**Background**
Navy and port-police search teams check ship hulls, quays and pilings for explosive devices. Sending a diver is slow and dangerous. They need a tethered underwater inspection vehicle (ROV) with a five-function arm. It finds an object in murky water, holds still beside it and sets a tool against it.

**Goals**
- Search and work at up to 150 m in sea or fresh water; IP68.
- Make headway at 2 knots.
- Handle 5 kg (weight in air) at a reach of at least 550 mm from the arm's shoulder. Jaws open at least 70 mm.
- Work at least 35 degrees to either side of straight ahead at any arm height.
- Hold depth and attitude with that load at full reach ahead.
- Keep the load up and gripped if the supply fails.
- Float slightly and lie level when left alone.

**Constraints**
- Mass 75 kg in air.
- Ready to launch, arm ahead: within 2.0 m long, 0.55 m wide and 0.9 m high, tether excluded.
- Surface supply: 400 V DC, 4,400 W, through an existing 10 mm aramid tether with one fibre. The tether may pull with 1,500 N.
- Launch by one hook; the lifting point takes 1,500 N.
- Carry the users' imaging sonar (230 mm wide, 2.3 kg) looking ahead, and their velocity log (110 mm barrel, 136 mm flange) looking down. Add colour cameras and lights.
- The electronics must come out on a quayside without taking the frame apart.
- 20 vehicles a year. This is a premium product: reliability comes before price.
- The maker is a small subsea-equipment firm with machining, sheet work, welding, printing, an assembly bench and a test tank. Local suppliers offer casting, moulding, forging, extrusion, coating, grinding and circuit boards.

The designer's answer:

## What the loaded arm asks of the vehicle

The arm sets the hardest loads. I take the payload at its full weight in air, 49 N, as the worst case.

- **Shoulder:** 49 N x 0.63 m, at the jaw tips, = 31 N m. Upper arm and forearm, about 4.5 kg each, add some 27 N m. Total 58 N m.
- **Pitch:** the load hangs about 1.38 m ahead of midships: 49 x 1.38 = 68 N m nose down.
- **Roll:** the arm stands 170 mm to starboard, clear of sonar and camera: 49 x 0.17 = 8 N m.
- **Pressure:** 150 m is 15 bar. I size housings for 22.5 bar.
- **Drag at 2 knots:** 0.5 x 1,025 x 1.03² x 0.2 m² = about 109 N, plus the tether.

## Thrusters, arm drives and frame

| Choice | Taken | Alternative | Why it loses |
|---|---|---|---|
| Propulsion | Six fixed thrusters: two astern, one cross tunnel, three vertical | Four angled horizontal, two vertical | Two verticals cannot counter both the 68 N m pitch and the 8 N m roll |
| | | Eight of the same thruster | 8 x 475 W + 1,120 W for the arm = 4.9 kW; the supply gives 4.4 kW |
| Arm joints | Ball-screw actuators along the arm | Geared rotary drive in each joint | 58 N m from a 0.54 N m motor needs over 100:1, in a reducer lying across the joint |
| Frame | Polypropylene plates | Aluminium plates | Each litre of aluminium sinks with 1.7 kg and needs two litres of foam; polypropylene floats |

The fore vertical pair stands at x = 333 mm and the aft one at x = -417 mm. Balancing the load's weight and pitch takes about 62 N from each fore thruster and 68 N from the aft one. The roll raises the starboard fore thruster to about 100 N. I estimate 110 N from a 126 mm propeller, still to be tested. The fore pair is canted 20 degrees and blows out through notches in the side plates.

## One motor can, nine times

All six thrusters share one can, 62 mm outside and 50 mm inside. The three arm actuators keep those diameters and the same end cap, so the shop turns 180 end caps a year. Each cap carries its motor's drive board, and the sea cools it.

A thruster motor drives its propeller directly at 1.5 N m. Two spring-energised PTFE seals with grease between them run on a ground, hard-chromed track. The wall behind them leaves only 0.25 mm round the shaft, so pressure cannot push the PTFE through.

## Shoulder, elbow and slew

A 0.54 N m motor on a 1.5 mm lead gives 2π x 0.54 x 0.9 / 0.0015 = 2,036 N, taken as 2,030 N. At 150 m the sea presses each 16 mm rod in with 1.5 x 201 = 302 N. That helps the shoulder, but leaves elbow and slew 1,728 N to push with; their figures below allow for it.

| Joint | Lever through travel | Torque available | Needed |
|---|---|---|---|
| Shoulder, fully raised | 32 mm | 65 N m | under 58 |
| Shoulder, arm level | 38 mm | 78 N m | 58 |
| Shoulder, fully lowered | 33 mm | 67 N m | 57 |
| Elbow, stretched | 20 mm | 34 N m | 25 |
| Elbow, folded | 13 mm | 22 N m | 19 |

The highest holding force is the folded elbow's at 150 m: 19 / 0.0128 + 302 = 1,790 N. The 0.6 N m power-off brake holds 2π x 0.6 / 0.0015 = 2,500 N before friction helps.

The slew turns 60 degrees each way with at least 28 N m. Near both ends of shoulder travel the floats approach the arm's base, the bow shelf and the trunk cable. The controller must then limit the slew to about 40 degrees.

## Roll and grip in one wrist

Two gear motors lie side by side in a 100 mm housing. One turns a hollow shaft through a 25:50 gear pair: 6 N m becomes about 11 N m. The other turns an M10 screw inside that shaft and pulls a rod that works both jaws. No wire crosses the rolling joint, so it needs no slip ring. The price is that the controller must turn the jaw motor along with the roll, or the grip changes.

The screw's lead angle is 3 degrees, well below its friction angle, so the jaws stay shut without power as long as the hand does not roll. Without a brake, a load held off-centre could turn the hand round against the screw, loosen the grip and drop. The roll motor therefore has a power-off brake, for which the housing is 10 mm longer. It holds 6 N m at the motor's shaft and 12 N m at the hand, so 5 kg may hang 12 / 49 = 0.24 m off the roll axis.

## Electronics that leave sideways

The pressure pod lies across the vehicle. Its 248 mm flanges pass through the starboard plate's opening once the two plug bars, the cables, the anode's wire and two keepers are off. Fore and aft, the thrusters would block it.

Its 6 mm wall sees 2.25 x 224 / 12 = 42 MPa. The 15 mm lids are harder worked: 1.24 x 2.25 x (106/15)² = 139 MPa at the centre, roughly doubled at a hole. That reaches 6061's yield at 22.5 bar; at 15 bar it is about 185 MPa. Both lids must therefore be thickened before release: 20 mm gives 78 MPa at the centre and about 157 MPa at a hole. The connector lid, with twenty sealed openings, is the housing to watch in the pressure chamber.

Three converters on the plain lid make 48 V. Two boards share it through a fuse for each outlet. Peak demand is 86 A, or 4,130 W.

Eight forward cables lie under cleats on a tongue of the belly tray, away from the propellers. The arm's cable hangs in a U under the shoulder, and the wrist's lead has a coil for elbow travel.

## Two hard points in a plastic frame

The lift bar is 25 mm stainless steel. At 1,500 N: 1,500 x 430 / 4 / 1,534 mm³ = 105 MPa, without counting its welded gusset. The tether ends in an open aluminium fork, bolted through the stern floor to a steel backing plate. It lifts out with its plug.

Cross members are held by screws into barrel nuts, and dowels take the shear. Their polypropylene has no cut threads.

## What each family is made of

Twenty vehicles a year will not repay moulds or dies.

| Pieces | Material | Process and what it asks |
|---|---|---|
| Side plates, shelf, tray, floor, aft and mid beams | PP | Routed from sheet; flat shapes, rounded corners |
| Floats | Rigid closed-cell foam for 190 m | Routed, epoxy painted; bonded sleeves take screw clamping |
| Ducts, propellers, liners, cleats | PA12 | Powder printed; duct, struts and foot in one piece, with metal inserts |
| Pod, cans, caps, lamp bodies | 6061-T6 | Turned, anodised; O-ring spigots |
| Arm plates, arm beam, yoke, elbow bracket, jaws | 6061-T6 | Milled; pivots run in plastic bushes |
| Shafts, rods, pins, lift bar | Stainless steel 316 | Turned; lip-seal tracks ground and chromed |
| Trim weights, backing plate | Stainless steel 316 | Laser-cut |
| Roll gears; jaw rod | C45; phosphor bronze | Hobbed and hardened; turned |

Motors, ball screws, brakes, bearings, seals, connectors, converters and sensors are bought. Zinc anodes protect aluminium groups that plastic insulates from the rest. The wrist camera, the two struts, the pod's keepers and the hull floats' sleeves have none, so their coating needs regular inspection.

## Building and opening it

Thrusters and actuators are closed and leak-tested first. The port plate then receives the cross members, lift bar and struts, and the starboard plate closes the frame. The pod slides in, followed by the arm and the floats. Trimming in a tank comes last; three of the twelve weights come off for fresh water.

## Verdict against the brief

| Target | Verdict |
|---|---|
| 150 m, IP68 | To be tested once the lids are thicker; connector lid is the weak spot |
| 2 knots | To be tested: about 250 N estimated static thrust against 109 N plus tether drag. At 6.5 N a metre, some 22 m of tether square to the flow uses up the difference; the users must say how much is towed |
| 5 kg, five functions | Met at both ends of shoulder and elbow travel |
| Reach 550 mm | Met: 608 mm to the middle of the grip, 632 mm to the jaw tips |
| Jaws 70 mm | Met: 82 mm at the tips |
| 35 degrees each side | Met: about 40 where the controller limits it |
| Attitude, load ahead | To be tested; starboard fore thruster has about 10% in hand |
| Load held without power | To be tested: the three arm joints and the roll have brakes, and the jaw screw holds itself. Play in the roll gears still lets the hand turn a little against that screw; a trial with the load must show that the grip survives it. The vehicle itself sinks, as 49 N of load outweighs 8 N of lift, until the tether holds it; whether that will do is still to be asked |
| Slight lift, level | To be tested; estimated 8 N and within 3 degrees with the 15 mm lids. Thicker ones take about 8 N, which the new trim must give back |
| 75 kg | Missed: about 83 kg in sea trim, of which 8.7 kg is ballast. Before release nine of the twelve weights, 6.5 kg, must go together with the foam that carries them; whether that reaches 75 kg with lids about 1 kg heavier, and leaves the vehicle level and steady enough, has to be worked out |
| Size | Met: about 1.82 x 0.50 x 0.77 m |
| 4,400 W | To be tested: 270 W remains for converter and tether losses. At 11 A a tether of 270 / 11² = 2.2 ohms takes it all; its resistance is needed, and the controller may have to cap the thrusters |
| Tether and lift, 1,500 N | Tether: met straight astern, with 265 N on the foot's most loaded screws. Each of the floor's four dowels takes 375 N along and, from the pull's 37 mm lever, 463 N across: 595 / (6 x 6) = 17 MPa on plastic that yields near 30. A slanting pull has to be worked out before release. Lift: met, with 105 MPa in the bar against a yield of 205, and its M12 screws bear on the side plates at 750 / (12 x 7.5) = 8 MPa |
| Users' sonar and velocity log, cameras, lights | Met: four screws for the sonar, a 110.6 mm hole for the log's barrel, two colour cameras and two lamps |
| Electronics out on the quay | Met: 248 mm flanges, 270 mm opening |
| Cost | Not costed |

The model does not have the lighter trim yet: it still has all twelve weights and the foam that carries them.

One limit remains outside the brief. With 5 kg stretched 35 degrees to starboard, the roll is 49 x 0.57 = 28 N m. While it holds depth and pitch, the fore pair has only about 12 N m of roll to give, so the vehicle will heel; how far has yet to be calculated. Heavy work belongs ahead.

design.py (build123d, millimetres) builds the pieces and their assembly, and ends with product, the parts list, where each made piece names the folder of its shop programs. Its other words: bodies: what moves as one, the first standing still; joins: how the copies of a body hold; joints: a tree, each at 0 in the pose drawn; loops: pins that close a linkage; couples: gears, screws, belts and cables; cables: drawn only; order: each copy with the way it comes from, and how far; show: about six seconds of the product at work; yearly: how many are made in a year; spec: the ratings, loads, sizes and flows of such a product; drives: what moves each axis; tools: tool points with their payload; balances: it walks, flies, swims or balances. Part 1 of 5:

FILE: design.py
"""Tethered hull-inspection ROV with a five-function electric arm. x is forward, y to port, z up."""
import math
from collections import defaultdict

from build123d import *


# ---- Side plates: points are (x, z) or (x, z, corner radius)
PLATE_T = 15
INSIDE = 215  # middle of the vehicle to a plate's inner face
EDGE_R = 4
PLATE_OUTLINE = [(-662, 190, 330), (-622, 335, 75), (-30, 380, 600), (290, 380, 400), (640, 322, 125), (657, 190, 200),
                 (628, 0, 48), (520, 0, 150), (402, 26, 15), (388, 128, 52), (280, 128, 52), (268, 26, 20),
                 (80, 0, 400), (-280, 0, 600), (-622, 48, 70)]
WINDOW = [(-340, 97, 12), (-340, 282, 28), (-508, 282, 25), (-538, 192, 200), (-506, 97, 35)]
HANDLE_HOLES = [(584, 40, 46), (-599, 259, 40), (-599, 122, 40)]  # x, z, diameter
STRAP_SLOT, STRAP_SLOT_Z, STRAP_SLOT_OFF = (92, 20), 354, 117
POD_OPENING, POD_NOTCH = 270, (304, 22)
NAME_AT, NAME_SIZE, NAME_PITCH = (347, 275), (168, 35, 2), 128
ANODE_AT = (-585, 66)
FRAME_SCREW, BARREL_SCREW = 30, 50  # countersunk M6 through the plates: into an insert or a socket, and into a barrel nut

# ---- Cross members
SHELF_X, SHELF_TOP, SHELF_T, SHELF_SCREWS = (424, 645, 688), 178, 15, (473, 606)
TRAY_X, TRAY_Z, TRAY_SCREWS = (-80, 100), (20, 40), (-66, 85)
FLOOR_X, FLOOR_Z, FLOOR_SCREWS = (-566, -336), (65, 85), (-414, -346)
MID_BEAM_X, MID_BEAM_Z, MID_SCREWS = (12, 62), (234, 284), ((39, 244), (39, 274))
AFT_BEAM_X, AFT_BEAM_Z, AFT_SCREWS = (-334, -314), (125, 215), (139, 202)
SHELF_DOWELS, TRAY_DOWELS, FLOOR_DOWELS, AFT_DOWELS, MID_DOWELS = (500, 580), (-30, 50), (-440, -380), (153,), (22, 52)
BARREL_D, BARREL_LEN, BARREL_IN = 10, 20, 25  # barrel nuts, and how far they lie from a member's end
DOWEL, DOWEL_OUT = (6, 16), 6  # they locate each member on the side plates and take its shear
INSERT = {5: (6.4, 9.5), 6: (8, 12.7)}
ARM_BEAM, ARM_BEAM_X, ARM_BEAM_BOLTS, ARM_BEAM_SCREWS = (30, 20), 440, (-190, -143), (110, 190)  # width, height; y of its screws into the arm's base, and into the shelf
TONGUE = (130, 372, 62)  # of the tray, under the forward cables: its root on the starboard side, its tip, half its width
LANES = {"slew": 5, "arm": 9, "starboard lamp": 6, "starboard vertical": 7, "camera": 7, "port vertical": 7, "sonar": 7, "port lamp": 6}  # those cables' diameters
LANE_PITCH, CLEATS, CLEAT, CLEAT_PITCH = 12, [(70, -150), (295, 0), (352, 0)], (16, 118, 12), 106
LIFT_AT, LIFT_D, LIFT_COLLAR = (96, 335), 25, (29, 10)
GUSSET, GUSSET_EYE = (290, 27, 5), 14  # length, height, thickness; height of the shackle's hole
STRUT_AT, STRUT_DISC, STRUT_EARS, STRUT_T, STRUT_SOCKET = ((471, 90), (-319, 46)), 56, 78, 16, 12
STRUT_RIM = (4, 1)  # round the disc's face: width, height
STRUT_D = 32
# Trim: the weights leave 8 N of lift in sea water and bring the centre of mass under that of buoyancy; three come off in fresh water
WEIGHT, WEIGHT_PITCH = (110, 70, 12), 70
TRAY_STACKS, FLOOR_STACKS = [(2, 178, 6)], [(-432, 178, 3), (-432, 106, 3)]  # x, y, count
TRIM_SCREWS = {2: 40, 3: 50, 4: 65, 5: 75, 6: 90}  # their length, by the count
TETHER_Z, TETHER_POST, TETHER_FOOT = 112, (20, 44, 50), (72, 12)  # upright: thickness, width, height; foot: length, thickness
TETHER_D, TETHER_HEAD, TETHER_THREAD = 10, (28, 22), 30  # the head in which its aramid is potted
TETHER_SCREWS, TETHER_PLATE, TETHER_SEAT = (46, 32, 28), (60, 3), (36, 2)  # middle and pitches; backing plate; the nut's recess
STUD_ANODE = (12, 12, 6)

# ---- Floats
DECK, FLOAT_HALF = 339, 214.5
FORE_X, FORE_UNDER, FORE_SLOPE, FORE_NOSE = (111, 615), 240, 400, (292, 55)
HAND_ROOM = (20, 60, 110)  # scallop beside the lift bar: depth, half its floor, half its mouth
ARM_BAY, CABLE_BAY = (424, -113), (535, -82)  # where each begins, and its inner side
AFT_X, AFT_SLOPE, AFT_CROWN_R, AFT_TAIL_R, AFT_EDGE_R = (-540, 81), -270, 1000, 228, 12
TAIL_POCKET = ((388, 450), (-240, -130), 290)  # for the slew actuator
BEAM_BAY = (20, 230, 37)
FORE_WELL = (146, 276)
AFT_WELL = [(-337, -112, 58), (-337, 112, 58), (-492, 58, 48), (-492, -58, 48)]
LINER_T = 2.5
DECK_SEAT, NOSE_SEAT, DECK_BORE = 324, 262, 22  # floors and width of the screw recesses
SLEEVE = (6.3, 9)  # bonded into the foam, it takes the clamping force of a float's screw
FORE_SCREWS, NOSE_SCREW, BEAM_SCREWS, POST_SCREWS = (212, 152), 555, (52, 170), (-368, 135)
CHIN = [(535, 163), (535, 90, 10), (628, 90, 30), (652, 163)]
CHIN_Y, CHIN_SCREWS, CHIN_SEAT = (64, 128), (556, 592), 108
BEACON_AT, BEACON_D, BEACON_CLIP, DECK_NOTCH = (62, 130), 60, 22, ((63, 100), (-10, 28))
BEACON_BOOTS = [((0, -12, 38), (0, -1, 5.5), 40, 12, 6), ((10, 8, 30), (7, 0, 7), 32, 10, 4)]  # root, direction, length, radii

# ---- Pressure pod: its own z runs across the vehicle, to port
POD_X, POD_Z = -170, 177
POD_D, POD_WAIST, POD_BORE, POD_HALF, POD_FLANGE = 248, 224, 212, 170, 20
LID_T, LID_SPIGOT, LID_HOLLOW, LID_PCD = 15, 22, 199, 234
POD_SEAL = (221, 3.9, 2.3)  # face groove for 3 mm cord: mean diameter, width, depth
LID_GROOVES, LID_GROOVE = (-6.5, -13), (3.7, 2.3)  # where each begins; width, depth. Both rings leave the bore while the lid's screws still hold by 5 mm
CRADLE, CRADLE_PLAY, CRADLE_SCREWS = (150, 104, 155, 65), 0.6, (120, 145)  # width, low, high, depth
KEEPER, KEEPER_SCREWS = (136, 111, 128, 8), [(-60, 120), (60, 120)]  # width, inner radius, top, thickness
EARTH_AT, PLAIN_EARTH_AT, BOND_AT = (-55, -18), (-75, 0), (-62, -84)  # inside each lid; outside, for the anode's wire
SOCKETS = [(x, y) for x in (-36, 36) for y in (-72, -36, 0, 36, 72)] + [(x, y) for x in (-73, 73) for y in (-54, -18, 18, 54)]
PLUGS = {(36, 72): "tunnel", (73, 54): "port lamp", (36, 36): "sonar", (73, 18): "port vertical", (36, 0): "camera", (73, -18): "starboard vertical",
         (36, -36): "starboard lamp", (73, -54): "arm", (36, -72): "slew", (-36, 72): "beacon", (-73, 54): "strobe", (-73, 18): "port stern",
         (-36, 0): "starboard stern", (-36, -36): "aft vertical", (-73, -54): "tether", (-36, -72): "velocity log"}
PLUG_TURN = {"beacon": 22, "strobe": 55, "velocity log": -22}  # the others point straight ahead or astern
SPARES = {(-36, 36): "spare sensor", (-73, -18): "spare motor"}
SHELL, TETHER_SHELL, SOCKET_TAIL, INDEX_PIN = 14, 18, 7, (8.6, 2, 2.5)  # the 400 V plug fits no other socket; the pin that clocks a socket: radius, diameter, length
VENT_AT, PROBE_AT = (0, 72), (0, -86)  # relief valve and test port in the lid; leak probe on the shelf
BAR_X, BAR_POSTS, BAR_SIZE, PLUG_H, PLUG_OUT = 36, 200, (36, 220, 6), 30, 21
STACK_PITCH, STACK_STEP, STACK_D, STACK_HOLE, BOARD_T, POD_SHELF_T = 124, 40, 190, 44, 1.6, 3
BRICK, BRICK_HOLES, BRICK_TERMINALS, BRICK_Y = (111, 35.5, 9.4), (80, 28), (95, 14), (-42, 0, 42)  # three converters
COUPLER, COUPLER_PLUG, COUPLER_Y, COUPLER_PITCH = (44, 18, 22), 14, -78, 54  # the socket at which the plain lid is unplugged
MODULES = {"Controller": (0, 52, 90, 48, 26), "Fibre multiplexer": (0, -52, 90, 48, 20), "Inertial unit": (55, 0, 36, 40, 24)}  # x, y, sizes

# ---- Motors: one 62 mm can and one end cap for thrusters and actuators
CAN_D, CAN_BORE, CAN_PCD, CAP_T, SPIGOT = 62, 50, 56, 6, 8
SLIP, TIGHT = 0.05, 0.02  # off the diameter of a spigot or pin; off that of a bore that something is pressed into
SNUG = 0.01  # off the seat of a small bearing, K7
CHROME = 0.025  # hard chrome on a seal's track, which is drawn as it is ground, before plating
HEEL_GAP = 0.25  # between a shaft and the wall that backs its PTFE seal against the sea
GLAND_DEPTH, GLAND_W = 1.55, 2.65  # radial groove for 2 mm cord
STATOR_BORE, STATOR_SEAT, ROTOR_BORE, WINDING = 35, 47.5, 26, 4
BOARD_D, BOARD_PITCH, CAP_HOLLOW, PAD_T, PENETRATOR_THREAD = 42, 35, 26, 1, 10
MOTOR_PLUG, HALL_PLUG, BRAKE_PLUG, ENCODER_PLUG, SUPPLY_PADS = (0, 13.3), (0, -17.1), (-14.2, -7.6), (8.6, -13.7), (1, -6.6)  # on the drive board
THR_WAY, ACT_WAY = (19, 7, 20), (18, 10, 18)  # slot in a can's wall that passes the motor's 16 mm plug: distance from the axis, width, length
CAP_ANODE = (17, 225)  # radius, angle
# thruster: z = 0 at the can's front face, the propeller toward +z
THR_LEN, THR_STACK, THR_STATOR, THR_WALL = 102, 50, -68, (-86, -75)
THR_SHAFT, THR_NOSE, THR_PIN, THR_END, THR_FLOAT = 10, (46, 18), 22.5, 58, 0.2
THR_SEALS, THR_TRACK, THR_NECK = (3.5, 10.5), (2, 18.5), 9  # two seals with grease between, on a ground and hard-chromed track; the pin's hole lies in the thinner neck
LIMITER = (3.2, 5, 8)  # the duct's screws bear on these sleeves, not on the plastic: bore, outside, flange
HUB_Z, HUB_D, BLADE_Z, BLADES = (20, 46), 40, 33, 4
SMALL_PROP, STERN_PROP, TIP_GAP = (126, 100), (160, 80), 2  # diameter, pitch
DUCT_Z, DUCT_WALL, STERN_WALL, COLLAR = (-8, 62), 6, 10, (69, -14, 14)
TUNNEL_AT, TUNNEL_D, TUNNEL_PCD, TUNNEL_WALL, TUNNEL_MOTOR, TUNNEL_JOINT = (170, 158), 146, 172, 3.5, -30, 40
PLUG_WAY = 32  # a hole that passes a cable with its plug
TUNNEL_GLAND, PENETRATOR_OUT = 200, 11  # where round the tunnel the cable leaves; height of an angled outlet
WELL_X, CANT, CANT_AT = 333, 20, (125, 166)
MOUNT_Z, MOUNT_PITCH, MOUNT_T = 192, (64, 56), 16
AFT_MOTOR, AFT_MOUNT_Z, AFT_MOUNT_PITCH = (-417, 216), 180, (44, 40)
STERN_AT, STERN_FOOT, STERN_FOOT_PITCH = (-520, 112, 186), 16, (30, 30)
# actuator: z = 0 at the trunnions, the rod toward +z
ACT_BACK, ACT_FRONT, ACT_WALL, ACT_STATOR, ACT_STACK, ACT_SEAT = -54, 47, 11, 17, 14, (-6, 8)
ACT_NOSE, NOSE_D, NOSE_BORE, ACT_GUIDE = 162, 34, 26, 142
TRUNNION_D, TRUNNION_SEAT, POST_D, POST_CAP = 12, 11, 40, (38, 3.5)
ROD_D, ROD_NECK, ROD_CUP, ROD_EYE, STROKE, LEAD = 16, 15, (24, 42, 66), 176, 74, 1.5
ROD_PLAY = 0.1  # of the plated rod in its plastic bush, which swells
STOP_D, STOP_PCD = 41, 32  # the rod's cup runs between this plate and the nose's shoulder, short of each linkage's dead centre
BALL_NUT, HUB_FLOOR, SCREW_END = (19, 26, 62), 24, 139  # diameter and ends; the nut reaches into the rotor's hub, and keeps 3 mm of screw at full stroke
BRAKE, BRAKE_PCD, ENCODER = (40, 18), 34, (22, 10, 1.5)  # the encoder's diameter, height and flange
FORK, FORK_GAP, ROD_PIN = 32, 16.5, 8

# ---- Bow
DOME_AT, DOME_R, DOME_T, DOME_FLANGE = (676, 96), 50, 5, 110
CAMERA_D, CAMERA_LEN, CAMERA_WALL, RING_D, RING_T, RING_PCD = 110, 114, 14, 124, 11, 117
DOME_SEAL = (99, 2.7, 1.5)
LAMP_AT, LAMP_DIP = (630, 166, 80), 15
LAMP = (66, 52, 60, 1.5, 50, 6, 42, 38)  # outside, length, thread, pitch, glass, its thickness, cavity, its floor
SPY = (40, 115, 36, 1, 28, 4, 24, 100)  # the wrist camera, likewise
BEZEL_LIP, BEZEL_LEN, GASKET = 3, 14, 0.8
HANGER_T, HANGER_W, HANGER_TOP, HANGER_FOOT, HANGER_PITCH, HANGER_SCREWS, GLAND_ROOM = 5, 54, 46, 18, 36, 34, 20
CAMERA_ANODE, LAMP_ANODE = -42, -25  # on the back, under the axis
SONAR_AT, SONAR_SCREWS = (637, 88), [(x, y) for x in (-27, 8) for y in (-25, 25)]
DVL_X, DVL_D, DVL_PCD, DVL_TOP = 20, 110, 124, 85

# ---- Arm: points are (x, z) from the shoulder
SLEW_AT, SHOULDER, ELBOW, FORE_RISE = (690, -170, 254), (82, -4), (54, 274), 7
BASE_X, BASE_GAP, ARM_T, BACK_T, BASE_EDGE = (429, 640), 128, 8, 12, -131
BASE_BOLTS = [(x, z) for x in (457, 596) for z in (227, 282)]
BASE_KNEE, BASE_END_R, BASE_TIES, TRUNK_D = (570, 40), 20, (12, 66), 9  # x and radius; the ties lie that far along the slanted edge
BASE_SCREWS, BASE_WASHER = [438 + 46 * k for k in range(5)], (12, 2.5)
BASE_ANODE, YOKE_ANODE, ARM_ANODE, ELBOW_ANODE, HAND_ANODE = (618, 209), (32, -30), (44, 200), (25, -3), (26, 0)
SLEW_TRUNNION, SLEW_LEVER, BASE_HOLE = (474, -160), (42, 99), (524, -163, 42)  # levers: length, angle
SHOULDER_TRUNNION, SHOULDER_LEVER = (-35, 212), (48, 137.5)
ELBOW_TRUNNION, ELBOW_LEVER = (72, 60), (40, 0)
ARM_GAP, PIVOT, BOSS_R, EYE_R, END_PLAY = 74, 12, 16, 10, 0.25
SPACERS, SPACER_D = ((20, 35), (38, 160)), 14
ARM_FLOAT = [(-32, 30, 35), (104, -2, 22), (88, 150, 500), (100, 286, 28), (40, 315, 80), (-72, 315, 48), (-97, 185, 250), (-96, 112, 50)]
ARM_FLOAT_T, ARM_FLOAT_R, ARM_FLOAT_SCREWS = 49, 10, ((-12, 112), (56, 112), (12, 228))
WRIST_RELIEF = ((-30, 45), (295, 330), 7)  # in each float's inner face, for the wrist's rear cap with the forearm raised
SPLITTER_AT, SPLITTER, SPLITTER_PITCH = (17, 112), (30, 45, 46), 26
# forearm: its own z runs from the elbow toward the jaws, its x is up from the housing's middle
WRIST_UP, OUTPUT_UP, WRIST_D, WRIST_BORE, WRIST_PCD = 68, 16, 100, 88, 94
WRIST_Z = (18, 28, 183, 191)  # rear cap, tube, front cap, neck
WRIST_SPIGOT, NECK_D, NECK_END, WRIST_FLOOR = 10, 56, 232, 31
BRACKET_SCREWS, WRIST_GLAND = [(x, y) for x in (28, -2) for y in (-24, 24)], -26
WRIST_BOARDS, WRIST_POSTS = 21.5, [(x, s * y) for x, y in ((-16, 32), (10, 35)) for s in (-1, 1)]
POST_PILOT, WRIST_WAY = (7, 2.5), 24  # at each end of a motor post; the hole that passes the wrist's 22 mm plug
MOTOR_PLATE, GEARMOTOR, GEARMOTOR_PCD = (86, 138, 5), (32, 74), 26
ROLL_BRAKE = 16  # the power-off brake makes the roll motor that much longer
MODULE, WHEEL_TEETH, PINION_TEETH, GEAR_Z, GEAR_W, BACKLASH = 1, 50, 25, 158, 10, 0.08
PINION_BEARING = (12, 21, 5)  # 6801 beyond the teeth: it takes 440 N of their 640 N at peak torque
SHAFT_D, SHAFT_Z, SHAFT_SEAL, FRONT_BEARING = 30, (147, 238), 35, 215
BACKUP_T = 2  # the ring behind the wrist's seal
THRUST, THRUST_Z, THRUST_RING = (10, 18, 5.5), 156.5, (20, 7)  # the ring's thread and its length
HAND, HAND_Z, CHEEK, HAND_PCD = (88, 58, 8), 236, (40, 9), 26
JAW_PIN = (8, 80)  # pressed into one cheek beforehand, it slips into a blind hole of the other
JAW_PIVOT, JAW_REACH, JAW_W, JAW_LEVER, JAW_STROKE = (270, 19), 73, 67.7, 4.5, 10.8
CLAMP_Z, CLAMP_PITCH, TIE_PITCH, SPY_DIP, SPY_AHEAD = 88, 44, 33, 12, 66
STAND, STAND_LEG, STAND_PIVOT, STAND_SLOT = (60, 14, 3), (22, 44), 35, 7

ROLL_MOTOR = OUTPUT_UP - MODULE * (WHEEL_TEETH + PINION_TEETH) / 2
PITCH = {2.5: 0.45, 3: 0.5, 4: 0.7, 5: 0.8, 6: 1, 8: 1.25, 10: 1.5, 12: 1.75}
CLEARANCE = {2.5: 2.9, 3: 3.4, 4: 4.5, 5: 5.5, 6: 6.6, 8: 9, 10: 11, 12: 13}
ON, UNDER = (Align.CENTER, Align.CENTER, Align.MIN), (Align.CENTER, Align.CENTER, Align.MAX)
X, Y, Z = Vector(1, 0, 0), Vector(0, 1, 0), Vector(0, 0, 1)
CUT = Mode.SUBTRACT
SIDES = (-1, 1)  # starboard, port


# ---------------------------------------------------------------- sketches and features that many pieces use
def polar(r, angle):
    return r * math.cos(math.radians(angle)), r * math.sin(math.radians(angle))


def aim(point, z, x=None):
    """A place at point whose z axis runs along z."""
    return Location(Plane(origin=point, x_dir=x, z_dir=z))


def circle_of(pcd, count, z, way=1, start=45, centre=(0, 0)):
    """Places on a bolt circle, facing up (way 1) or down."""
    return [aim(Vector(*polar(pcd / 2, start + k * 360 / count), z) + Vector(*centre), Z * way) for k in range(count)]


def corners(a, b):
    return [(i * a / 2, j * b / 2) for i in SIDES for j in SIDES]


def outline(points):
    """A polygon of (x, y) or (x, y, corner radius)."""
    area = sum(a[0] * b[1] - a[1] * b[0] for a, b in zip(points, points[1:] + points[:1]))
    with BuildSketch() as sketch:
        Polygon(*[p[:2] for p in (points if area > 0 else points[::-1])], align=None)
        for x, y, *radius in points:
            if radius:
                fillet(sketch.vertices().sort_by_distance((x, y, 0))[0], radius[0])
    return sketch.sketch


def belt(*discs):
    """The outline drawn tight round discs (x, y, radius), which are given anticlockwise."""
    spans = []
    for (x0, y0, r0), (x1, y1, r1) in zip(discs, discs[1:] + discs[:1]):
        normal = math.degrees(math.atan2(y1 - y0, x1 - x0) - math.acos((r0 - r1) / math.hypot(x1 - x0, y1 - y0)))
        spans.append((Vector(x0, y0) + Vector(*polar(r0, normal)), Vector(x1, y1) + Vector(*polar(r1, normal))))
    with BuildSketch() as sketch:
        with BuildLine():
            for (a, b), (c, _) in zip(spans, spans[1:] + spans[:1]):
                Line(a, b)
                TangentArc(b, c, tangent=b - a)
        make_face()
    return sketch.sketch


def section(*points):
    """Half a turned section from (diameter, z) or (diameter, z, chamfer)."""
    with BuildSketch(Plane.XZ) as sketch:
        add(outline([(p[0] / 2, p[1]) for p in points]))
        for d, z, *size in points:
            if size:
                chamfer(sketch.vertices().sort_by_distance((d / 2, z, 0))[0], size[0])
    return sketch.sketch


def groove(d, z0, z1, depth):
    """Section points of a groove in diameter d; a negative depth goes into a bore's wall."""
    return [(d, z0), (d - 2 * depth, z0), (d - 2 * depth, z1), (d, z1)]


def sealed_spigot(bore, root, tip):
    """Section points of a spigot with an O-ring groove, from its root to its tip."""
    middle, half = (root + tip) / 2, math.copysign(GLAND_W / 2, tip - root)
    return [(bore - SLIP, root), *groove(bore - SLIP, middle - half, middle + half, GLAND_DEPTH - SLIP / 2), (bore - SLIP, tip, 0.8)]


def drilled(places, d, depth):
    with Locations(*places):
        Cylinder(d / 2, depth, align=UNDER, mode=CUT)


def led_in(places, d, depth, lead=0.5):
    """Holes with a chamfer at the mouth."""
    drilled(places, d, depth)
    with Locations(*places):
        Cone(d / 2, d / 2 + lead, lead, align=UNDER, mode=CUT)


def tapped(places, d, depth):
    """Blind threads, drilled two pitches deeper."""
    drilled(places, d, depth)
    drilled(places, round(d - PITCH[d], 2), depth + 2 * PITCH[d])


def countersunk(places, d, depth):
    """Clearance holes for ISO 10642 heads."""
    drilled(places, CLEARANCE[d], depth)
    with Locations(*places):
        Cone(d / 2, 1.12 * d, 0.62 * d, align=UNDER, mode=CUT)


def block(x, y, z, mode=Mode.ADD):
    """A box between two values on each axis."""
    with Locations((sum(x) / 2, sum(y) / 2, sum(z) / 2)):
        Box(abs(x[1] - x[0]), abs(y[1] - y[0]), abs(z[1] - z[0]), mode=mode)


def disc(d, z0, z1, at=(0, 0), mode=Mode.ADD):
    with Locations((*at, min(z0, z1))):
        Cylinder(d / 2, abs(z1 - z0), align=ON, mode=mode)


def prism(sketch, z0, z1, plane=Plane.XY, mode=Mode.ADD):
    """Extrudes a sketch between two heights over a plane."""
    extrude(plane.offset(z0) * sketch, z1 - z0, dir=plane.z_dir, mode=mode)


def window(x, y, radius):
    return outline([(x[0], y[0], radius), (x[1], y[0], radius), (x[1], y[1], radius), (x[0], y[1], radius)])


def weight_screws(stacks):
    return [(x + s * WEIGHT_PITCH / 2, y) for x, y, _ in stacks for s in SIDES]


def edge_screws(points):
    """Where the plates' screws and dowels enter both ends of a cross member."""
    return [aim((x, s * INSIDE, z), Y * s) for x, z in points for s in SIDES]


# ---------------------------------------------------------------- hole patterns that two pieces share
SHELF_POINTS = [(x, SHELF_TOP - SHELF_T / 2) for x in SHELF_SCREWS]
TRAY_POINTS = [(x, sum(TRAY_Z) / 2) for x in TRAY_SCREWS]
FLOOR_POINTS = [(x, sum(FLOOR_Z) / 2) for x in FLOOR_SCREWS]
AFT_POINTS = [(sum(AFT_BEAM_X) / 2, z) for z in AFT_SCREWS]
TUNNEL_POINTS = [polar(TUNNEL_PCD / 2, 30 + 60 * k) for k in range(6)]
RING_POINTS = [(TUNNEL_AT[0] + x, TUNNEL_AT[1] + z) for x, z in TUNNEL_POINTS]
MEMBERS = {  # screws, dowels, the face by which each screw's barrel nut enters, and the nuts' length
    "Bow shelf": (SHELF_POINTS, [(x, SHELF_POINTS[0][1]) for x in SHELF_DOWELS], (-Z, -Z), SHELF_T),
    "Belly tray": (TRAY_POINTS, [(x, TRAY_POINTS[0][1]) for x in TRAY_DOWELS], (Z, Z), BARREL_LEN),
    "Stern floor": (FLOOR_POINTS, [(x, FLOOR_POINTS[0][1]) for x in FLOOR_DOWELS], (Z, Z), BARREL_LEN),
    "Aft beam": (AFT_POINTS, [(AFT_POINTS[0][0], z) for z in AFT_DOWELS], (X, X), BARREL_LEN),
    "Mid beam": (list(MID_SCREWS), [(x, sum(MID_BEAM_Z) / 2) for x in MID_DOWELS], (-Z, Z), BARREL_LEN)}
CROSS_POINTS, DOWEL_POINTS = [[point for member in MEMBERS.values() for point in member[k]] for k in (0, 1)]
MOUNT_POINTS = [(WELL_X + x, MOUNT_Z + z) for x, z in corners(*MOUNT_PITCH)]
CRADLE_POINTS = {end: [(POD_X + s * CRADLE_SCREWS[0] / 2, POD_Z + end * CRADLE_SCREWS[1]) for s in SIDES] for end in SIDES}
EAR_POINTS = {(x, z): [(x + s * STRUT_EARS / 2, z) for s in SIDES] for x, z in STRUT_AT}
SIDE_POINTS = [*RING_POINTS, *MOUNT_POINTS, *sum(CRADLE_POINTS.values(), []), *sum(EAR_POINTS.values(), [])]
BASE_DOWELS = [(x, SLEW_AT[2]) for x, _ in BASE_BOLTS[::2]]
BEAM_BOLTS, BEAM_POINTS = [[(ARM_BEAM_X, y) for y in row] for row in (ARM_BEAM_BOLTS, ARM_BEAM_SCREWS)]
NAME_POINTS = [(NAME_AT[0] + s * NAME_PITCH / 2, NAME_AT[1]) for s in SIDES]
SHELF_UNDER = SHELF_TOP - SHELF_T
BEAM_UNDER = SHELF_UNDER - ARM_BEAM[1]
CAMERA_BACK = DOME_AT[0] - CAMERA_LEN
CAMERA_DROP = SHELF_UNDER - DOME_AT[1]
LAMP_BACK = (LAMP_AT[0] - polar(LAMP[1], LAMP_DIP)[0], LAMP_AT[2] + polar(LAMP[1], LAMP_DIP)[1])
LAMP_DROP = (SHELF_UNDER - LAMP_BACK[1]) / math.cos(math.radians(LAMP_DIP))
LAMP_KNEE = LAMP_BACK[0] + polar(LAMP_DROP, LAMP_DIP)[1]
HANGER_POINTS = {y: [(knee - HANGER_SCREWS, y + s * HANGER_PITCH / 2) for s in SIDES]
                 for knee, y in ((CAMERA_BACK, 0), (LAMP_KNEE, -LAMP_AT[1]), (LAMP_KNEE, LAMP_AT[1]))}
SONAR_POINTS = [(SONAR_AT[0] + x, SONAR_AT[1] + y) for x, y in SONAR_SCREWS]
SONAR_WAY, TRUNK_WAY = (505, SONAR_AT[1]), (518, -112)  # cable holes in the shelf
STERN_POINTS = [(STERN_AT[0] - STERN_FOOT + x, s * STERN_AT[1] + y) for s in SIDES for x, y in corners(*STERN_FOOT_PITCH)]
AFT_MOUNT_POINTS = [(y, AFT_MOUNT_Z + z) for y, z in corners(*AFT_MOUNT_PITCH)]
TETHER_HOLES = [(TETHER_SCREWS[0] + x, y) for x, y in corners(*TETHER_SCREWS[1:])]
TETHER_POINTS = [(FLOOR_X[0] + x, y) for x, y in TETHER_HOLES]
CHIN_POINTS = [(x, s * sum(CHIN_Y) / 2) for x in CHIN_SCREWS for s in SIDES]
CLEAT_POINTS = [(x, y + s * CLEAT_PITCH / 2) for x, y in CLEATS for s in SIDES]
SET_IN = {  # heat-set inserts of the PP members, by thread
    "Bow shelf": {6: [*[aim((*p, SHELF_UNDER), -Z) for p in sum(HANGER_POINTS.values(), CHIN_POINTS)], Pos(NOSE_SCREW, 0, SHELF_TOP)],
                  5: [aim((*p, SHELF_UNDER), -Z) for p in BEAM_POINTS]},
    "Belly tray": {6: [Pos(*p, TRAY_Z[1]) for p in weight_screws(TRAY_STACKS)],
                   5: [*circle_of(DVL_PCD, 4, TRAY_Z[1], centre=(DVL_X, 0)), *[Pos(*p, TRAY_Z[1]) for p in CLEAT_POINTS]]},
    "Stern floor": {6: [aim((*p, FLOOR_Z[0]), -Z) for p in weight_screws(FLOOR_STACKS)]},
    "Aft beam": {},
    "Mid beam": {6: [Pos(*p, MID_BEAM_Z[1]) for p in [*[(BEAM_SCREWS[0], s * BEAM_SCREWS[1]) for s in SIDES], (BEACON_CLIP, BEACON_AT[1])]]}}


def barrel_seats(member):
    """The slotted end of each barrel nut, with its thread along the screw."""
    screws, _, ways, length = MEMBERS[member]
    return [aim(Vector(x, s * (INSIDE - BARREL_IN), z) + way * length / 2, way, Y) for (x, z), way in zip(screws, ways) for s in SIDES]


def barrel_holes(ends, seats):
    drilled(ends, CLEARANCE[6], BARREL_IN + 13)
    drilled(seats, BARREL_D + 0.2, BARREL_LEN + 0.5)


def member_fixings(member):
    """Holes for a cross member's screws, barrel nuts, dowels and inserts; no thread is cut in its plastic."""
    screws, dowels = MEMBERS[member][:2]
    barrel_holes(edge_screws(screws), barrel_seats(member))
    drilled(edge_screws(dowels), DOWEL[0] - 0.1, DOWEL[1] - DOWEL_OUT + 2)
    for d, places in SET_IN[member].items():
        drilled(places, INSERT[d][0], BARREL_LEN)


# ---------------------------------------------------------------- frame
def side_plate(side):
    """Lies flat: its y is the vehicle's z. The starboard plate's outer face is on top, the port plate's underneath."""
    outer, inner = [aim((0, 0, PLATE_T), Z), aim((0, 0, 0), -Z)][::-side]
    at = lambda points, face=outer: [Pos(x, y) * face for x, y in points]
    half = POD_OPENING / 2
    with BuildPart() as plate:
        with BuildSketch() as flat:
            add(outline(PLATE_OUTLINE))
            add(outline(WINDOW), mode=CUT)
            for x, z, d in [*HANDLE_HOLES, (*TUNNEL_AT, TUNNEL_D)]:
                with Locations((x, z)):
                    Circle(d / 2, mode=CUT)
            with Locations(*[(LIFT_AT[0] + s * STRAP_SLOT_OFF, STRAP_SLOT_Z) for s in SIDES]):
                SlotOverall(*STRAP_SLOT, mode=CUT)
            with Locations((POD_X, POD_Z)):
                if side < 0:  # squarer, to reach the plugs
                    add(outline([(-half, -half, 105), (half + 4, -half, 85), (half + 4, half, 105), (-half, half, 105)]), mode=CUT)
                else:
                    Circle(half, mode=CUT)
                RectangleRounded(*POD_NOTCH, 8, mode=CUT)
            fillet([v for v in flat.vertices() if abs(abs(v.Y - POD_Z) - POD_NOTCH[1] / 2) < 0.01 and half - 2 < abs(v.X - POD_X) < half + 5], EDGE_R + 0.5)
        extrude(amount=PLATE_T)
        fillet(plate.edges().filter_by(Plane.XY), EDGE_R)
        drilled(at(STRUT_AT), STRUT_DISC + 0.4, PLATE_T)
        countersunk(at(CROSS_POINTS + SIDE_POINTS), 6, PLATE_T)
        countersunk(at([LIFT_AT]), 12, PLATE_T)
        drilled(at(NAME_POINTS), 4, PLATE_T)  # M4
        drilled(at(DOWEL_POINTS + (BASE_DOWELS if side < 0 else []), inner), DOWEL[0] + 0.1, DOWEL_OUT + 1)
        if side < 0:
            countersunk(at(BASE_BOLTS), 8, PLATE_T)
            drilled(at([ANODE_AT]), CLEARANCE[6], PLATE_T)
    return plate.part


def make_starboard_plate():
    return side_plate(-1)


def make_port_plate():
    return side_plate(1)


def make_name_plate():
    with BuildPart() as plate:
        prism(window((-NAME_SIZE[0] / 2, NAME_SIZE[0] / 2), (-NAME_SIZE[1] / 2, NAME_SIZE[1] / 2), 3), 0, NAME_SIZE[2])
        drilled([Pos(s * NAME_PITCH / 2, 0, NAME_SIZE[2]) for s in SIDES], CLEARANCE[4], NAME_SIZE[2])
    return plate.part


def make_bow_shelf():
    back, flank, tip = SHELF_X
    top = lambda points: [Pos(x, y, SHELF_TOP) for x, y in points]
    with BuildPart() as shelf:
        with BuildSketch(Plane.XY.offset(SHELF_UNDER)):
            with BuildLine():
                Polyline((flank, INSIDE), (back, INSIDE), (back, -INSIDE), (flank, -INSIDE))
                ThreePointArc((flank, -INSIDE), (tip, 0), (flank, INSIDE))
            make_face()
        extrude(amount=SHELF_T)
        drilled(top([SONAR_WAY, TRUNK_WAY]), PLUG_WAY, SHELF_T)
        drilled(top(BEAM_BOLTS), 10.2, SHELF_T)  # for the spacers under the arm's base
        countersunk([aim((x, y, SHELF_UNDER), -Z) for x, y in SONAR_POINTS], 6, SHELF_T)
        member_fixings("Bow shelf")
    return shelf.part


def make_arm_beam():
    """Lies under the shelf and takes the arm's rolling moment across the frame"""
    w, h = ARM_BEAM
    with BuildPart() as beam:
        block((ARM_BEAM_X - w / 2, ARM_BEAM_X + w / 2), (3 - INSIDE, INSIDE - 3), (BEAM_UNDER, SHELF_UNDER))
        drilled([Pos(*p, SHELF_UNDER) for p in BEAM_BOLTS + BEAM_POINTS], CLEARANCE[5], h)
    return beam.part


def make_belly_tray():
    (back, front), (root, tip, half) = TRAY_X, TONGUE
    with BuildPart() as tray:
        prism(outline([(back, -INSIDE), (root, -INSIDE), (root + INSIDE - half, -half, 30), (tip, -half, 10), (tip, half, 10), (front, half, 30),
                       (front, INSIDE), (back, INSIDE)]), *TRAY_Z)
        disc(DVL_D + 0.6, *TRAY_Z, at=(DVL_X, 0), mode=CUT)
        for s in SIDES:  # drains
            prism(window((back + 40, front - 45), (s * 85, s * 135), 20), *TRAY_Z, mode=CUT)
        member_fixings("Belly tray")
    return tray.part


def lane_offset(name):
    return (list(LANES).index(name) - (len(LANES) - 1) / 2) * LANE_PITCH


def make_cable_cleat():
    """Holds the forward cables down on the tray, away from the propellers"""
    w, length, h = CLEAT
    with BuildPart() as cleat:
        prism(window((-w / 2, w / 2), (-length / 2, length / 2), 4), 0, h)
        with BuildSketch() as notches:
            for name, d in LANES.items():
                with Locations((lane_offset(name), 0)):
                    SlotOverall(2 * d, d, rotation=90)
        prism(notches.sketch, -w / 2, w / 2, Plane.YZ, CUT)
        drilled([Pos(0, s * CLEAT_PITCH / 2, h) for s in SIDES], CLEARANCE[5], h)
    return cleat.part


def make_stern_floor():
    under = lambda points: [aim((x, y, FLOOR_Z[0]), -Z) for x, y in points]
    with BuildPart() as floor:
        prism(outline([(FLOOR_X[1], -INSIDE), (FLOOR_X[1], INSIDE), (FLOOR_SCREWS[0] - 40, INSIDE), (FLOOR_X[0], 150, 20),
                       (FLOOR_X[0], -150, 20), (FLOOR_SCREWS[0] - 40, -INSIDE)]), *FLOOR_Z)
        disc(SMALL_PROP[0] + 10, *FLOOR_Z, at=(AFT_MOTOR[0], 0), mode=CUT)  # the aft vertical thruster's jet
        countersunk(under([*STERN_POINTS, *[(POST_SCREWS[0], s * POST_SCREWS[1]) for s in SIDES]]), 6, FLOOR_Z[1] - FLOOR_Z[0])
        drilled(under(TETHER_POINTS), CLEARANCE[6], FLOOR_Z[1] - FLOOR_Z[0])
        member_fixings("Stern floor")
    return floor.part


def make_mid_beam():
    with BuildPart() as beam:
        block(MID_BEAM_X, (-INSIDE, INSIDE), MID_BEAM_Z)
        member_fixings("Mid beam")
    return beam.part


def make_aft_beam():
    with BuildPart() as beam:
        block(AFT_BEAM_X, (-INSIDE, INSIDE), AFT_BEAM_Z)
        for s in SIDES:  # water to the stern thrusters
            prism(window((s * 60, s * 175), (AFT_BEAM_Z[0] + 20, AFT_BEAM_Z[1] - 20), 20), *AFT_BEAM_X, Plane.YZ, CUT)
        countersunk([aim((AFT_BEAM_X[1], y, z), X) for y, z in AFT_MOUNT_POINTS], 6, AFT_BEAM_X[1] - AFT_BEAM_X[0])
        member_fixings("Aft beam")
    return beam.part


def tie_rod(d, length, thread, depth, lead=0.5):
    """A round bar tapped at both ends."""
    with BuildPart() as rod:
        revolve(section((0, 0), (d, 0, lead), (d, length, lead), (0, length)), Axis.Z)
        tapped([Pos(0, 0, length), aim((0, 0, 0), -Z)], thread, depth)
    return rod.part


def make_lift_bar():
    return tie_rod(LIFT_D, 2 * INSIDE, 12, 28)


def make_lift_collar():
    d, length = LIFT_COLLAR
    with BuildPart() as collar:
        revolve(section((LIFT_D + 0.1, 0), (d, 0), (d, length, 1), (LIFT_D + 0.1, length)), Axis.Z)
    return collar.part


def make_lift_gusset():
    length, height, t = GUSSET
    with BuildPart() as gusset:
        prism(outline([(-length / 2, 0), (length / 2, 0), (length / 2, 3), (0, height, 40), (-length / 2, 3)]), 0, t)
        disc(7, 0, t, at=(0, GUSSET_EYE), mode=CUT)
    return gusset.part


def make_float_post():
    return tie_rod(20, MID_BEAM_Z[1] - FLOOR_Z[1], 6, 18)


TETHER_UP = TETHER_Z - FLOOR_Z[1]
TETHER_ANODE = aim((TETHER_POST[0] / 2, TETHER_POST[1] / 2, TETHER_FOOT[1] - 2), Y)


def make_tether_post():
    """Its origin is under the aft face. The tether's termination drops into the open fork, and its nut locks it in the recess"""
    (t, w, h), (length, foot) = TETHER_POST, TETHER_FOOT
    with BuildPart() as post:
        prism(window((0, length), (-w / 2, w / 2), 3), 0, h)
        block((t, length), (-w / 2, w / 2), (foot, h), CUT)
        with BuildSketch() as fork:
            with Locations((0, h)):
                SlotCenterToCenter(2 * (h - TETHER_UP), 20.2, rotation=90)
        prism(fork.sketch, 0, t, Plane.YZ, CUT)
        drilled([aim((0, 0, TETHER_UP), -X)], *TETHER_SEAT)
        drilled([Pos(*p, foot) for p in TETHER_HOLES], 6, foot)  # M6
        tapped([TETHER_ANODE], 4, 7.5)
    return post.part


def make_tether_plate():
    """Spreads the post's screws under the floor"""
    length, t = TETHER_PLATE
    with BuildPart() as plate:
        prism(window((-length / 2, length / 2), (-length / 2, length / 2), 6), 0, t)
        drilled([Pos(*p, t) for p in corners(*TETHER_SCREWS[1:])], CLEARANCE[6], t)
    return plate.part


def make_strut_socket():
    ear = STRUT_EARS / 2
    with BuildPart() as holder:
        prism(belt((-ear, 0, 9), (0, 0, 23)), -STRUT_T, 0)
        prism(belt((ear, 0, 9), (0, 0, 23)), -STRUT_T, 0)
        revolve(section((0, 0), (STRUT_DISC, 0), (STRUT_DISC, PLATE_T + 1, 1), (0, PLATE_T + 1)), Axis.Z)
        drilled([Pos(0, 0, PLATE_T + 1)], STRUT_DISC - 2 * STRUT_RIM[0], STRUT_RIM[1])
        disc(STRUT_D + 0.3, -STRUT_T, STRUT_SOCKET - STRUT_T, mode=CUT)
        drilled([Pos(s * ear, 0) for s in SIDES], 6, STRUT_T)  # M6
    return holder.part


def make_strut():
    half = INSIDE - STRUT_T + STRUT_SOCKET - 0.2
    with BuildPart() as bar:
        revolve(section((0, -half), (STRUT_D, -half, 1), (STRUT_D, half, 1), (0, half)), Axis.Z)
    return bar.part


def make_trim_weight():
    length, width, t = WEIGHT
    with BuildPart() as weight:
        prism(window((-length / 2, length / 2), (-width / 2, width / 2), 8), 0, t)
        drilled([Pos(s * WEIGHT_PITCH / 2, 0, t) for s in SIDES], CLEARANCE[6], t)
    return weight.part


CRADLE_STEP = INSIDE - POD_HALF - LID_T - CRADLE_PLAY / 2
CRADLE_BARRELS = [aim((s * CRADLE_SCREWS[0] / 2, CRADLE[2], BARREL_IN), Y, Z) for s in SIDES]
CRADLE_INSERTS = [aim((*p, CRADLE_STEP), -Z) for p in KEEPER_SCREWS]


def make_pod_keeper():
    """Holds a lid's rim. With the starboard pair off, the pod slides out through the side plate."""
    width, inner, top, t = KEEPER
    with BuildPart() as keeper:
        with BuildSketch() as flat:
            add(window((-width / 2, width / 2), (CRADLE[1], top), 8))
            Circle(inner, mode=CUT)
        extrude(amount=t)
        drilled([Pos(0, LID_PCD / 2, t)], 5.8, t)  # takes the lid's dowel
        drilled([Pos(*p, t) for p in KEEPER_SCREWS], CLEARANCE[5], t)
    return keeper.part


def make_pod_cradle():
    """Its origin is on the pod's axis, at the side plate."""
    width, low, high, depth = CRADLE
    with BuildPart() as cradle:
        prism(outline([(-width / 2, low), (width / 2, low), (width / 2, high, 6), (-width / 2, high, 6)]), 0, depth)
        block((-width, width), (low, KEEPER[2] + 3), (0, CRADLE_STEP), CUT)
        disc(POD_D + CRADLE_PLAY, 0, depth, mode=CUT)
        drilled(CRADLE_INSERTS, INSERT[5][0], 14)
        barrel_holes([aim((s * CRADLE_SCREWS[0] / 2, CRADLE_SCREWS[1], 0), -Z) for s in SIDES], CRADLE_BARRELS)
    return cradle.part


# ---------------------------------------------------------------- floats
def fore_well(inset=0.0):
    return window((WELL_X - FORE_WELL[0] / 2 + inset, WELL_X + FORE_WELL[0] / 2 - inset), (inset - FORE_WELL[1] / 2, FORE_WELL[1] / 2 - inset),
                  FORE_WELL[0] / 2 - 1 - inset)


def aft_well(inset=0.0):
    return offset(outline(AFT_WELL), -inset, mode=Mode.PRIVATE) if inset else outline(AFT_WELL)


def fore_deck(drop=0.0):
    return outline([(FORE_X[0], SHELF_TOP), (FORE_X[1], SHELF_TOP), (FORE_X[1], FORE_NOSE[0] - drop, FORE_NOSE[1]),
                    (FORE_SLOPE, DECK - drop, 500), (FORE_X[0], DECK - drop)])


def aft_deck(drop=0.0):
    with BuildSketch() as deck:
        with Locations((AFT_SLOPE, DECK - drop - AFT_CROWN_R)):
            Circle(AFT_CROWN_R)
        add(outline([(AFT_X[0] - 20, MID_BEAM_Z[1]), (AFT_SLOPE, MID_BEAM_Z[1]), (AFT_SLOPE, DECK), (AFT_X[0] - 20, DECK)]), mode=Mode.INTERSECT)
        add(outline([(AFT_SLOPE, MID_BEAM_Z[1]), (AFT_X[1], MID_BEAM_Z[1]), (AFT_X[1], DECK - drop), (AFT_SLOPE, DECK - drop)]))
    return deck.sketch


def deck_screws(points, seat):
    drilled([Pos(x, y, DECK) for x, y in points], DECK_BORE, DECK - seat)
    drilled([Pos(x, y, seat) for x, y in points], SLEEVE[1], seat - SHELF_TOP)


def make_fore_float():
    back, nose = FORE_X
    sonar, (deep, floor, mouth) = SONAR_AT[1], HAND_ROOM
    with BuildPart() as body:
        prism(outline([(back, -FLOAT_HALF), (ARM_BAY[0], -FLOAT_HALF), (*ARM_BAY, 12), (CABLE_BAY[0] - 35, ARM_BAY[1], 20), (*CABLE_BAY, 25),
                       (nose, CABLE_BAY[1], 28), (nose, sonar - 47), (nose - 25, sonar - 47, 10), (nose - 25, sonar + 47, 10), (nose, sonar + 47),
                       (nose, FLOAT_HALF), (back, FLOAT_HALF), (back, mouth, 50), (back + deep, floor, 50), (back + deep, -floor, 50), (back, -mouth, 50)]), SHELF_TOP, DECK)
        prism(fore_deck(), -INSIDE, INSIDE, Plane.XZ, Mode.INTERSECT)
        block((back, SHELF_X[0]), (-INSIDE, INSIDE), (SHELF_TOP, FORE_UNDER), CUT)
        prism(fore_well(), SHELF_TOP, DECK, mode=CUT)
        prism(window(*TAIL_POCKET[:2], 10), SHELF_TOP, TAIL_POCKET[2], mode=CUT)
        prism(window((574, 640), (sonar - 86, sonar + 86), 10), SHELF_TOP, SHELF_TOP + 72, mode=CUT)  # the sonar's tail
        prism(window((485, 600), (sonar - 16, sonar + 16), 10), SHELF_TOP, SHELF_TOP + 48, mode=CUT)  # its cable
        deck_screws([(FORE_SCREWS[0], s * FORE_SCREWS[1]) for s in SIDES], DECK_SEAT)
        deck_screws([(NOSE_SCREW, 0)], NOSE_SEAT)
    return body.part

def make_aft_float():
    tail, front = AFT_X
    under = MID_BEAM_Z[1]
    with BuildPart() as body:
        disc(2 * AFT_TAIL_R, under, DECK, at=(tail + AFT_TAIL_R, 0))
        block((tail + AFT_TAIL_R, front), (-AFT_TAIL_R, AFT_TAIL_R), (under, DECK))
        prism(aft_deck(), -AFT_TAIL_R - 1, AFT_TAIL_R + 1, Plane.XZ, Mode.INTERSECT)
        fillet([e for e in body.edges() if (e @ 0.5).X < tail + 10 and (e @ 0.5).Z > under + 15], AFT_EDGE_R)
        block(AFT_X, (-FLOAT_HALF, FLOAT_HALF), (under, DECK), Mode.INTERSECT)
        prism(aft_well(), under, DECK, mode=CUT)
        prism(window((POD_X - 66, POD_X + 66), (-200, 200), 10), under, POD_Z + POD_D / 2 + 2, mode=CUT)  # over the pod
        prism(window((BEAM_BAY[0], front + 20), (-BEAM_BAY[1] / 2, BEAM_BAY[1] / 2), 10), under, under + BEAM_BAY[2], mode=CUT)
        for s in SIDES:  # over the cradles
            prism(window((POD_X - 80, POD_X + 80), (s * (INSIDE - CRADLE[3] - 5), s * 240), 10), under, POD_Z + CRADLE[2] + 0.5, mode=CUT)
        deck_screws([(x, s * y) for x, y in (BEAM_SCREWS, POST_SCREWS) for s in SIDES], DECK_SEAT)
        drilled([Pos(BEACON_CLIP, BEACON_AT[1], DECK)], SLEEVE[1], DECK - under)
        prism(window(*DECK_NOTCH, 7), under, DECK, mode=CUT)  # the beacon's cables
    return body.part


def make_chin_float():
    width = CHIN_Y[1] - CHIN_Y[0]
    with BuildPart() as body:
        prism(outline(CHIN), -width / 2, width / 2, Plane.XZ)
        under = [aim((x, 0, CHIN[1][1]), -Z) for x in CHIN_SCREWS]
        drilled(under, DECK_BORE, CHIN_SEAT - CHIN[1][1])
        drilled(under, SLEEVE[1], SHELF_UNDER - CHIN[1][1])
    return body.part


def make_fore_liner():
    with BuildPart() as liner:
        prism(fore_well(0.2), FORE_UNDER, DECK)
        prism(fore_well(LINER_T), FORE_UNDER, DECK, mode=CUT)
        prism(fore_deck(1), -INSIDE, INSIDE, Plane.XZ, Mode.INTERSECT)
    return liner.part


def make_aft_liner():
    with BuildPart() as liner:
        prism(aft_well(0.2), MID_BEAM_Z[1], DECK)
        prism(aft_well(LINER_T), MID_BEAM_Z[1], DECK, mode=CUT)
        prism(aft_deck(1), -INSIDE, INSIDE, Plane.XZ, Mode.INTERSECT)
    return liner.part


# ---------------------------------------------------------------- pressure pod
def face_groove(seal, z, way):
    mean, width, depth = seal
    revolve(section((mean - width, z), (mean + width, z), (mean + width, z - way * depth), (mean - width, z - way * depth)), Axis.Z, mode=CUT)


def make_pod_tube():
    waist = POD_HALF - POD_FLANGE
    with BuildPart() as tube:
        revolve(section((POD_BORE, -POD_HALF, 1.2), (POD_D, -POD_HALF, 0.5), *groove(POD_D, -waist, waist, (POD_D - POD_WAIST) / 2),
                        (POD_D, POD_HALF, 0.5), (POD_BORE, POD_HALF, 1.2)), Axis.Z)
        for s in SIDES:
            face_groove(POD_SEAL, s * POD_HALF, s)
            tapped(circle_of(LID_PCD, 8, s * POD_HALF, s, 22.5), 5, 16.5)
    return tube.part


def pod_lid():
    """The outer face is at z = LID_T, the spigot points down."""
    d = POD_BORE - 0.1
    with BuildPart() as lid:
        revolve(section((0, 0), (0, LID_T), (POD_D, LID_T, 0.5), (POD_D, 0), (d, 0), *[p for z in LID_GROOVES for p in groove(d, z + LID_GROOVE[0], z, LID_GROOVE[1])],
                        (d, -LID_SPIGOT, 1.5), (LID_HOLLOW, -LID_SPIGOT, 0.5), (LID_HOLLOW, 0)), Axis.Z)
        countersunk(circle_of(LID_PCD, 8, LID_T, 1, 22.5), 5, LID_T)
        drilled(circle_of(LID_PCD, 2, LID_T, 1, 90), 5 - TIGHT, 8)  # dowels
        drilled(circle_of(LID_PCD, 2, LID_T, 1, 0), 6, LID_T)  # M6: two screws jack the lid off, outside the face seal
    return lid.part


SEATS = {p: Pos(*p, LID_T) * Rot(0, 0, PLUG_TURN.get(PLUGS.get(p), 0 if p[0] > 0 else 180)) for p in SOCKETS}


def make_connector_lid():
    with BuildPart() as lid:
        add(pod_lid())
        drilled(SEATS.values(), 12.2, LID_T)  # each socket has its nut inside
        drilled([seat * Pos(INDEX_PIN[0], 0) for seat in SEATS.values()], INDEX_PIN[1] + 0.1, INDEX_PIN[2] + 1)
        drilled([Pos(0, 0, LID_T)], 12, LID_T)  # M12 x 1.5
        drilled([Pos(*VENT_AT, LID_T)], 10, LID_T)  # M10
        tapped([Pos(x, y, LID_T) for x, y in [*corners(2 * BAR_X, BAR_POSTS), BOND_AT]], 4, 9)
        tapped([aim((x, y, 0), -Z) for x, y in [*corners(STACK_PITCH, STACK_PITCH), EARTH_AT]], 4, 9)
    return lid.part


BRICK_POINTS = [(x, y + row) for row in BRICK_Y for x, y in corners(*BRICK_HOLES)[::3]]
COUPLER_POINTS = [(s * COUPLER_PITCH / 2, COUPLER_Y) for s in SIDES]


def make_plain_lid():
    with BuildPart() as lid:
        add(pod_lid())
        tapped([aim((x, y, 0), -Z) for x, y in BRICK_POINTS + COUPLER_POINTS], 3, 8.5)
        tapped([aim((*PLAIN_EARTH_AT, 0), -Z)], 4, 9)
    return lid.part


def make_plug_bar():
    w, length, t = BAR_SIZE
    with BuildPart() as bar:
        prism(window((-w / 2, w / 2), (-length / 2, length / 2), 6), 0, t)
        drilled([Pos(s * w / 2, y, t) for s in SIDES for x, y in SOCKETS if x == BAR_X], 9, t)  # notches for cable ties
        drilled([Pos(0, s * BAR_POSTS / 2, t) for s in SIDES], CLEARANCE[4], t)
    return bar.part


def stack_disc(t):
    with BuildPart() as flat:
        disc(STACK_D, 0, t)
        disc(STACK_HOLE, 0, t, mode=CUT)
        drilled([Pos(x, y, t) for x, y in corners(STACK_PITCH, STACK_PITCH)], 4.3, t)
    return flat.part


def module_points(name):
    x, y, length = MODULES[name][:3]
    return [(x + s * (length / 2 + 5), y) for s in SIDES]


def make_pod_shelf():
    with BuildPart() as shelf:
        add(stack_disc(POD_SHELF_T))
        drilled([Pos(*p, POD_SHELF_T) for p in sum(map(module_points, MODULES), [PROBE_AT])], 3, POD_SHELF_T)  # M3
    return shelf.part


def make_distribution_board():
    return stack_disc(BOARD_T)


SUPPLY_POINTS = [(SUPPLY_PADS[0] + s * 2.7, SUPPLY_PADS[1]) for s in SIDES]


def make_drive_board():
    with BuildPart() as board:
        disc(BOARD_D, 0, BOARD_T)
        drilled(circle_of(BOARD_PITCH, 2, BOARD_T, 1, 0), 2.7, BOARD_T)
        drilled([Pos(*p, BOARD_T) for p in SUPPLY_POINTS], 1.6, BOARD_T)  # for the supply's cores
    return board.part


# ---------------------------------------------------------------- thrusters
CAP_FLOOR = CAP_T - PENETRATOR_THREAD
CAP_ANODE_AT = Pos(*polar(*CAP_ANODE), CAP_T) * Rot(0, 0, CAP_ANODE[1] + 90)


def make_end_cap():
    with BuildPart() as cap:
        revolve(section((0, CAP_FLOOR), (0, CAP_T), (CAN_D, CAP_T, 0.3), (CAN_D, 0), *sealed_spigot(CAN_BORE, 0, -SPIGOT),
                        (CAP_HOLLOW, -SPIGOT), (CAP_HOLLOW, CAP_FLOOR)), Axis.Z)
        drilled([Pos(0, 0, CAP_T)], 10, PENETRATOR_THREAD)  # M10 for the penetrator
        drilled(circle_of(CAN_PCD, 4, CAP_T), CLEARANCE[3], CAP_T)
        tapped(circle_of(BOARD_PITCH, 2, -SPIGOT, -1, 0), 2.5, 6.5)
        tapped([CAP_ANODE_AT], 4, 7.5)
    return cap.part


def can_holes(back, front):
    tapped(circle_of(CAN_PCD, 4, front) + circle_of(CAN_PCD, 4, back, -1), 3, 7.5)
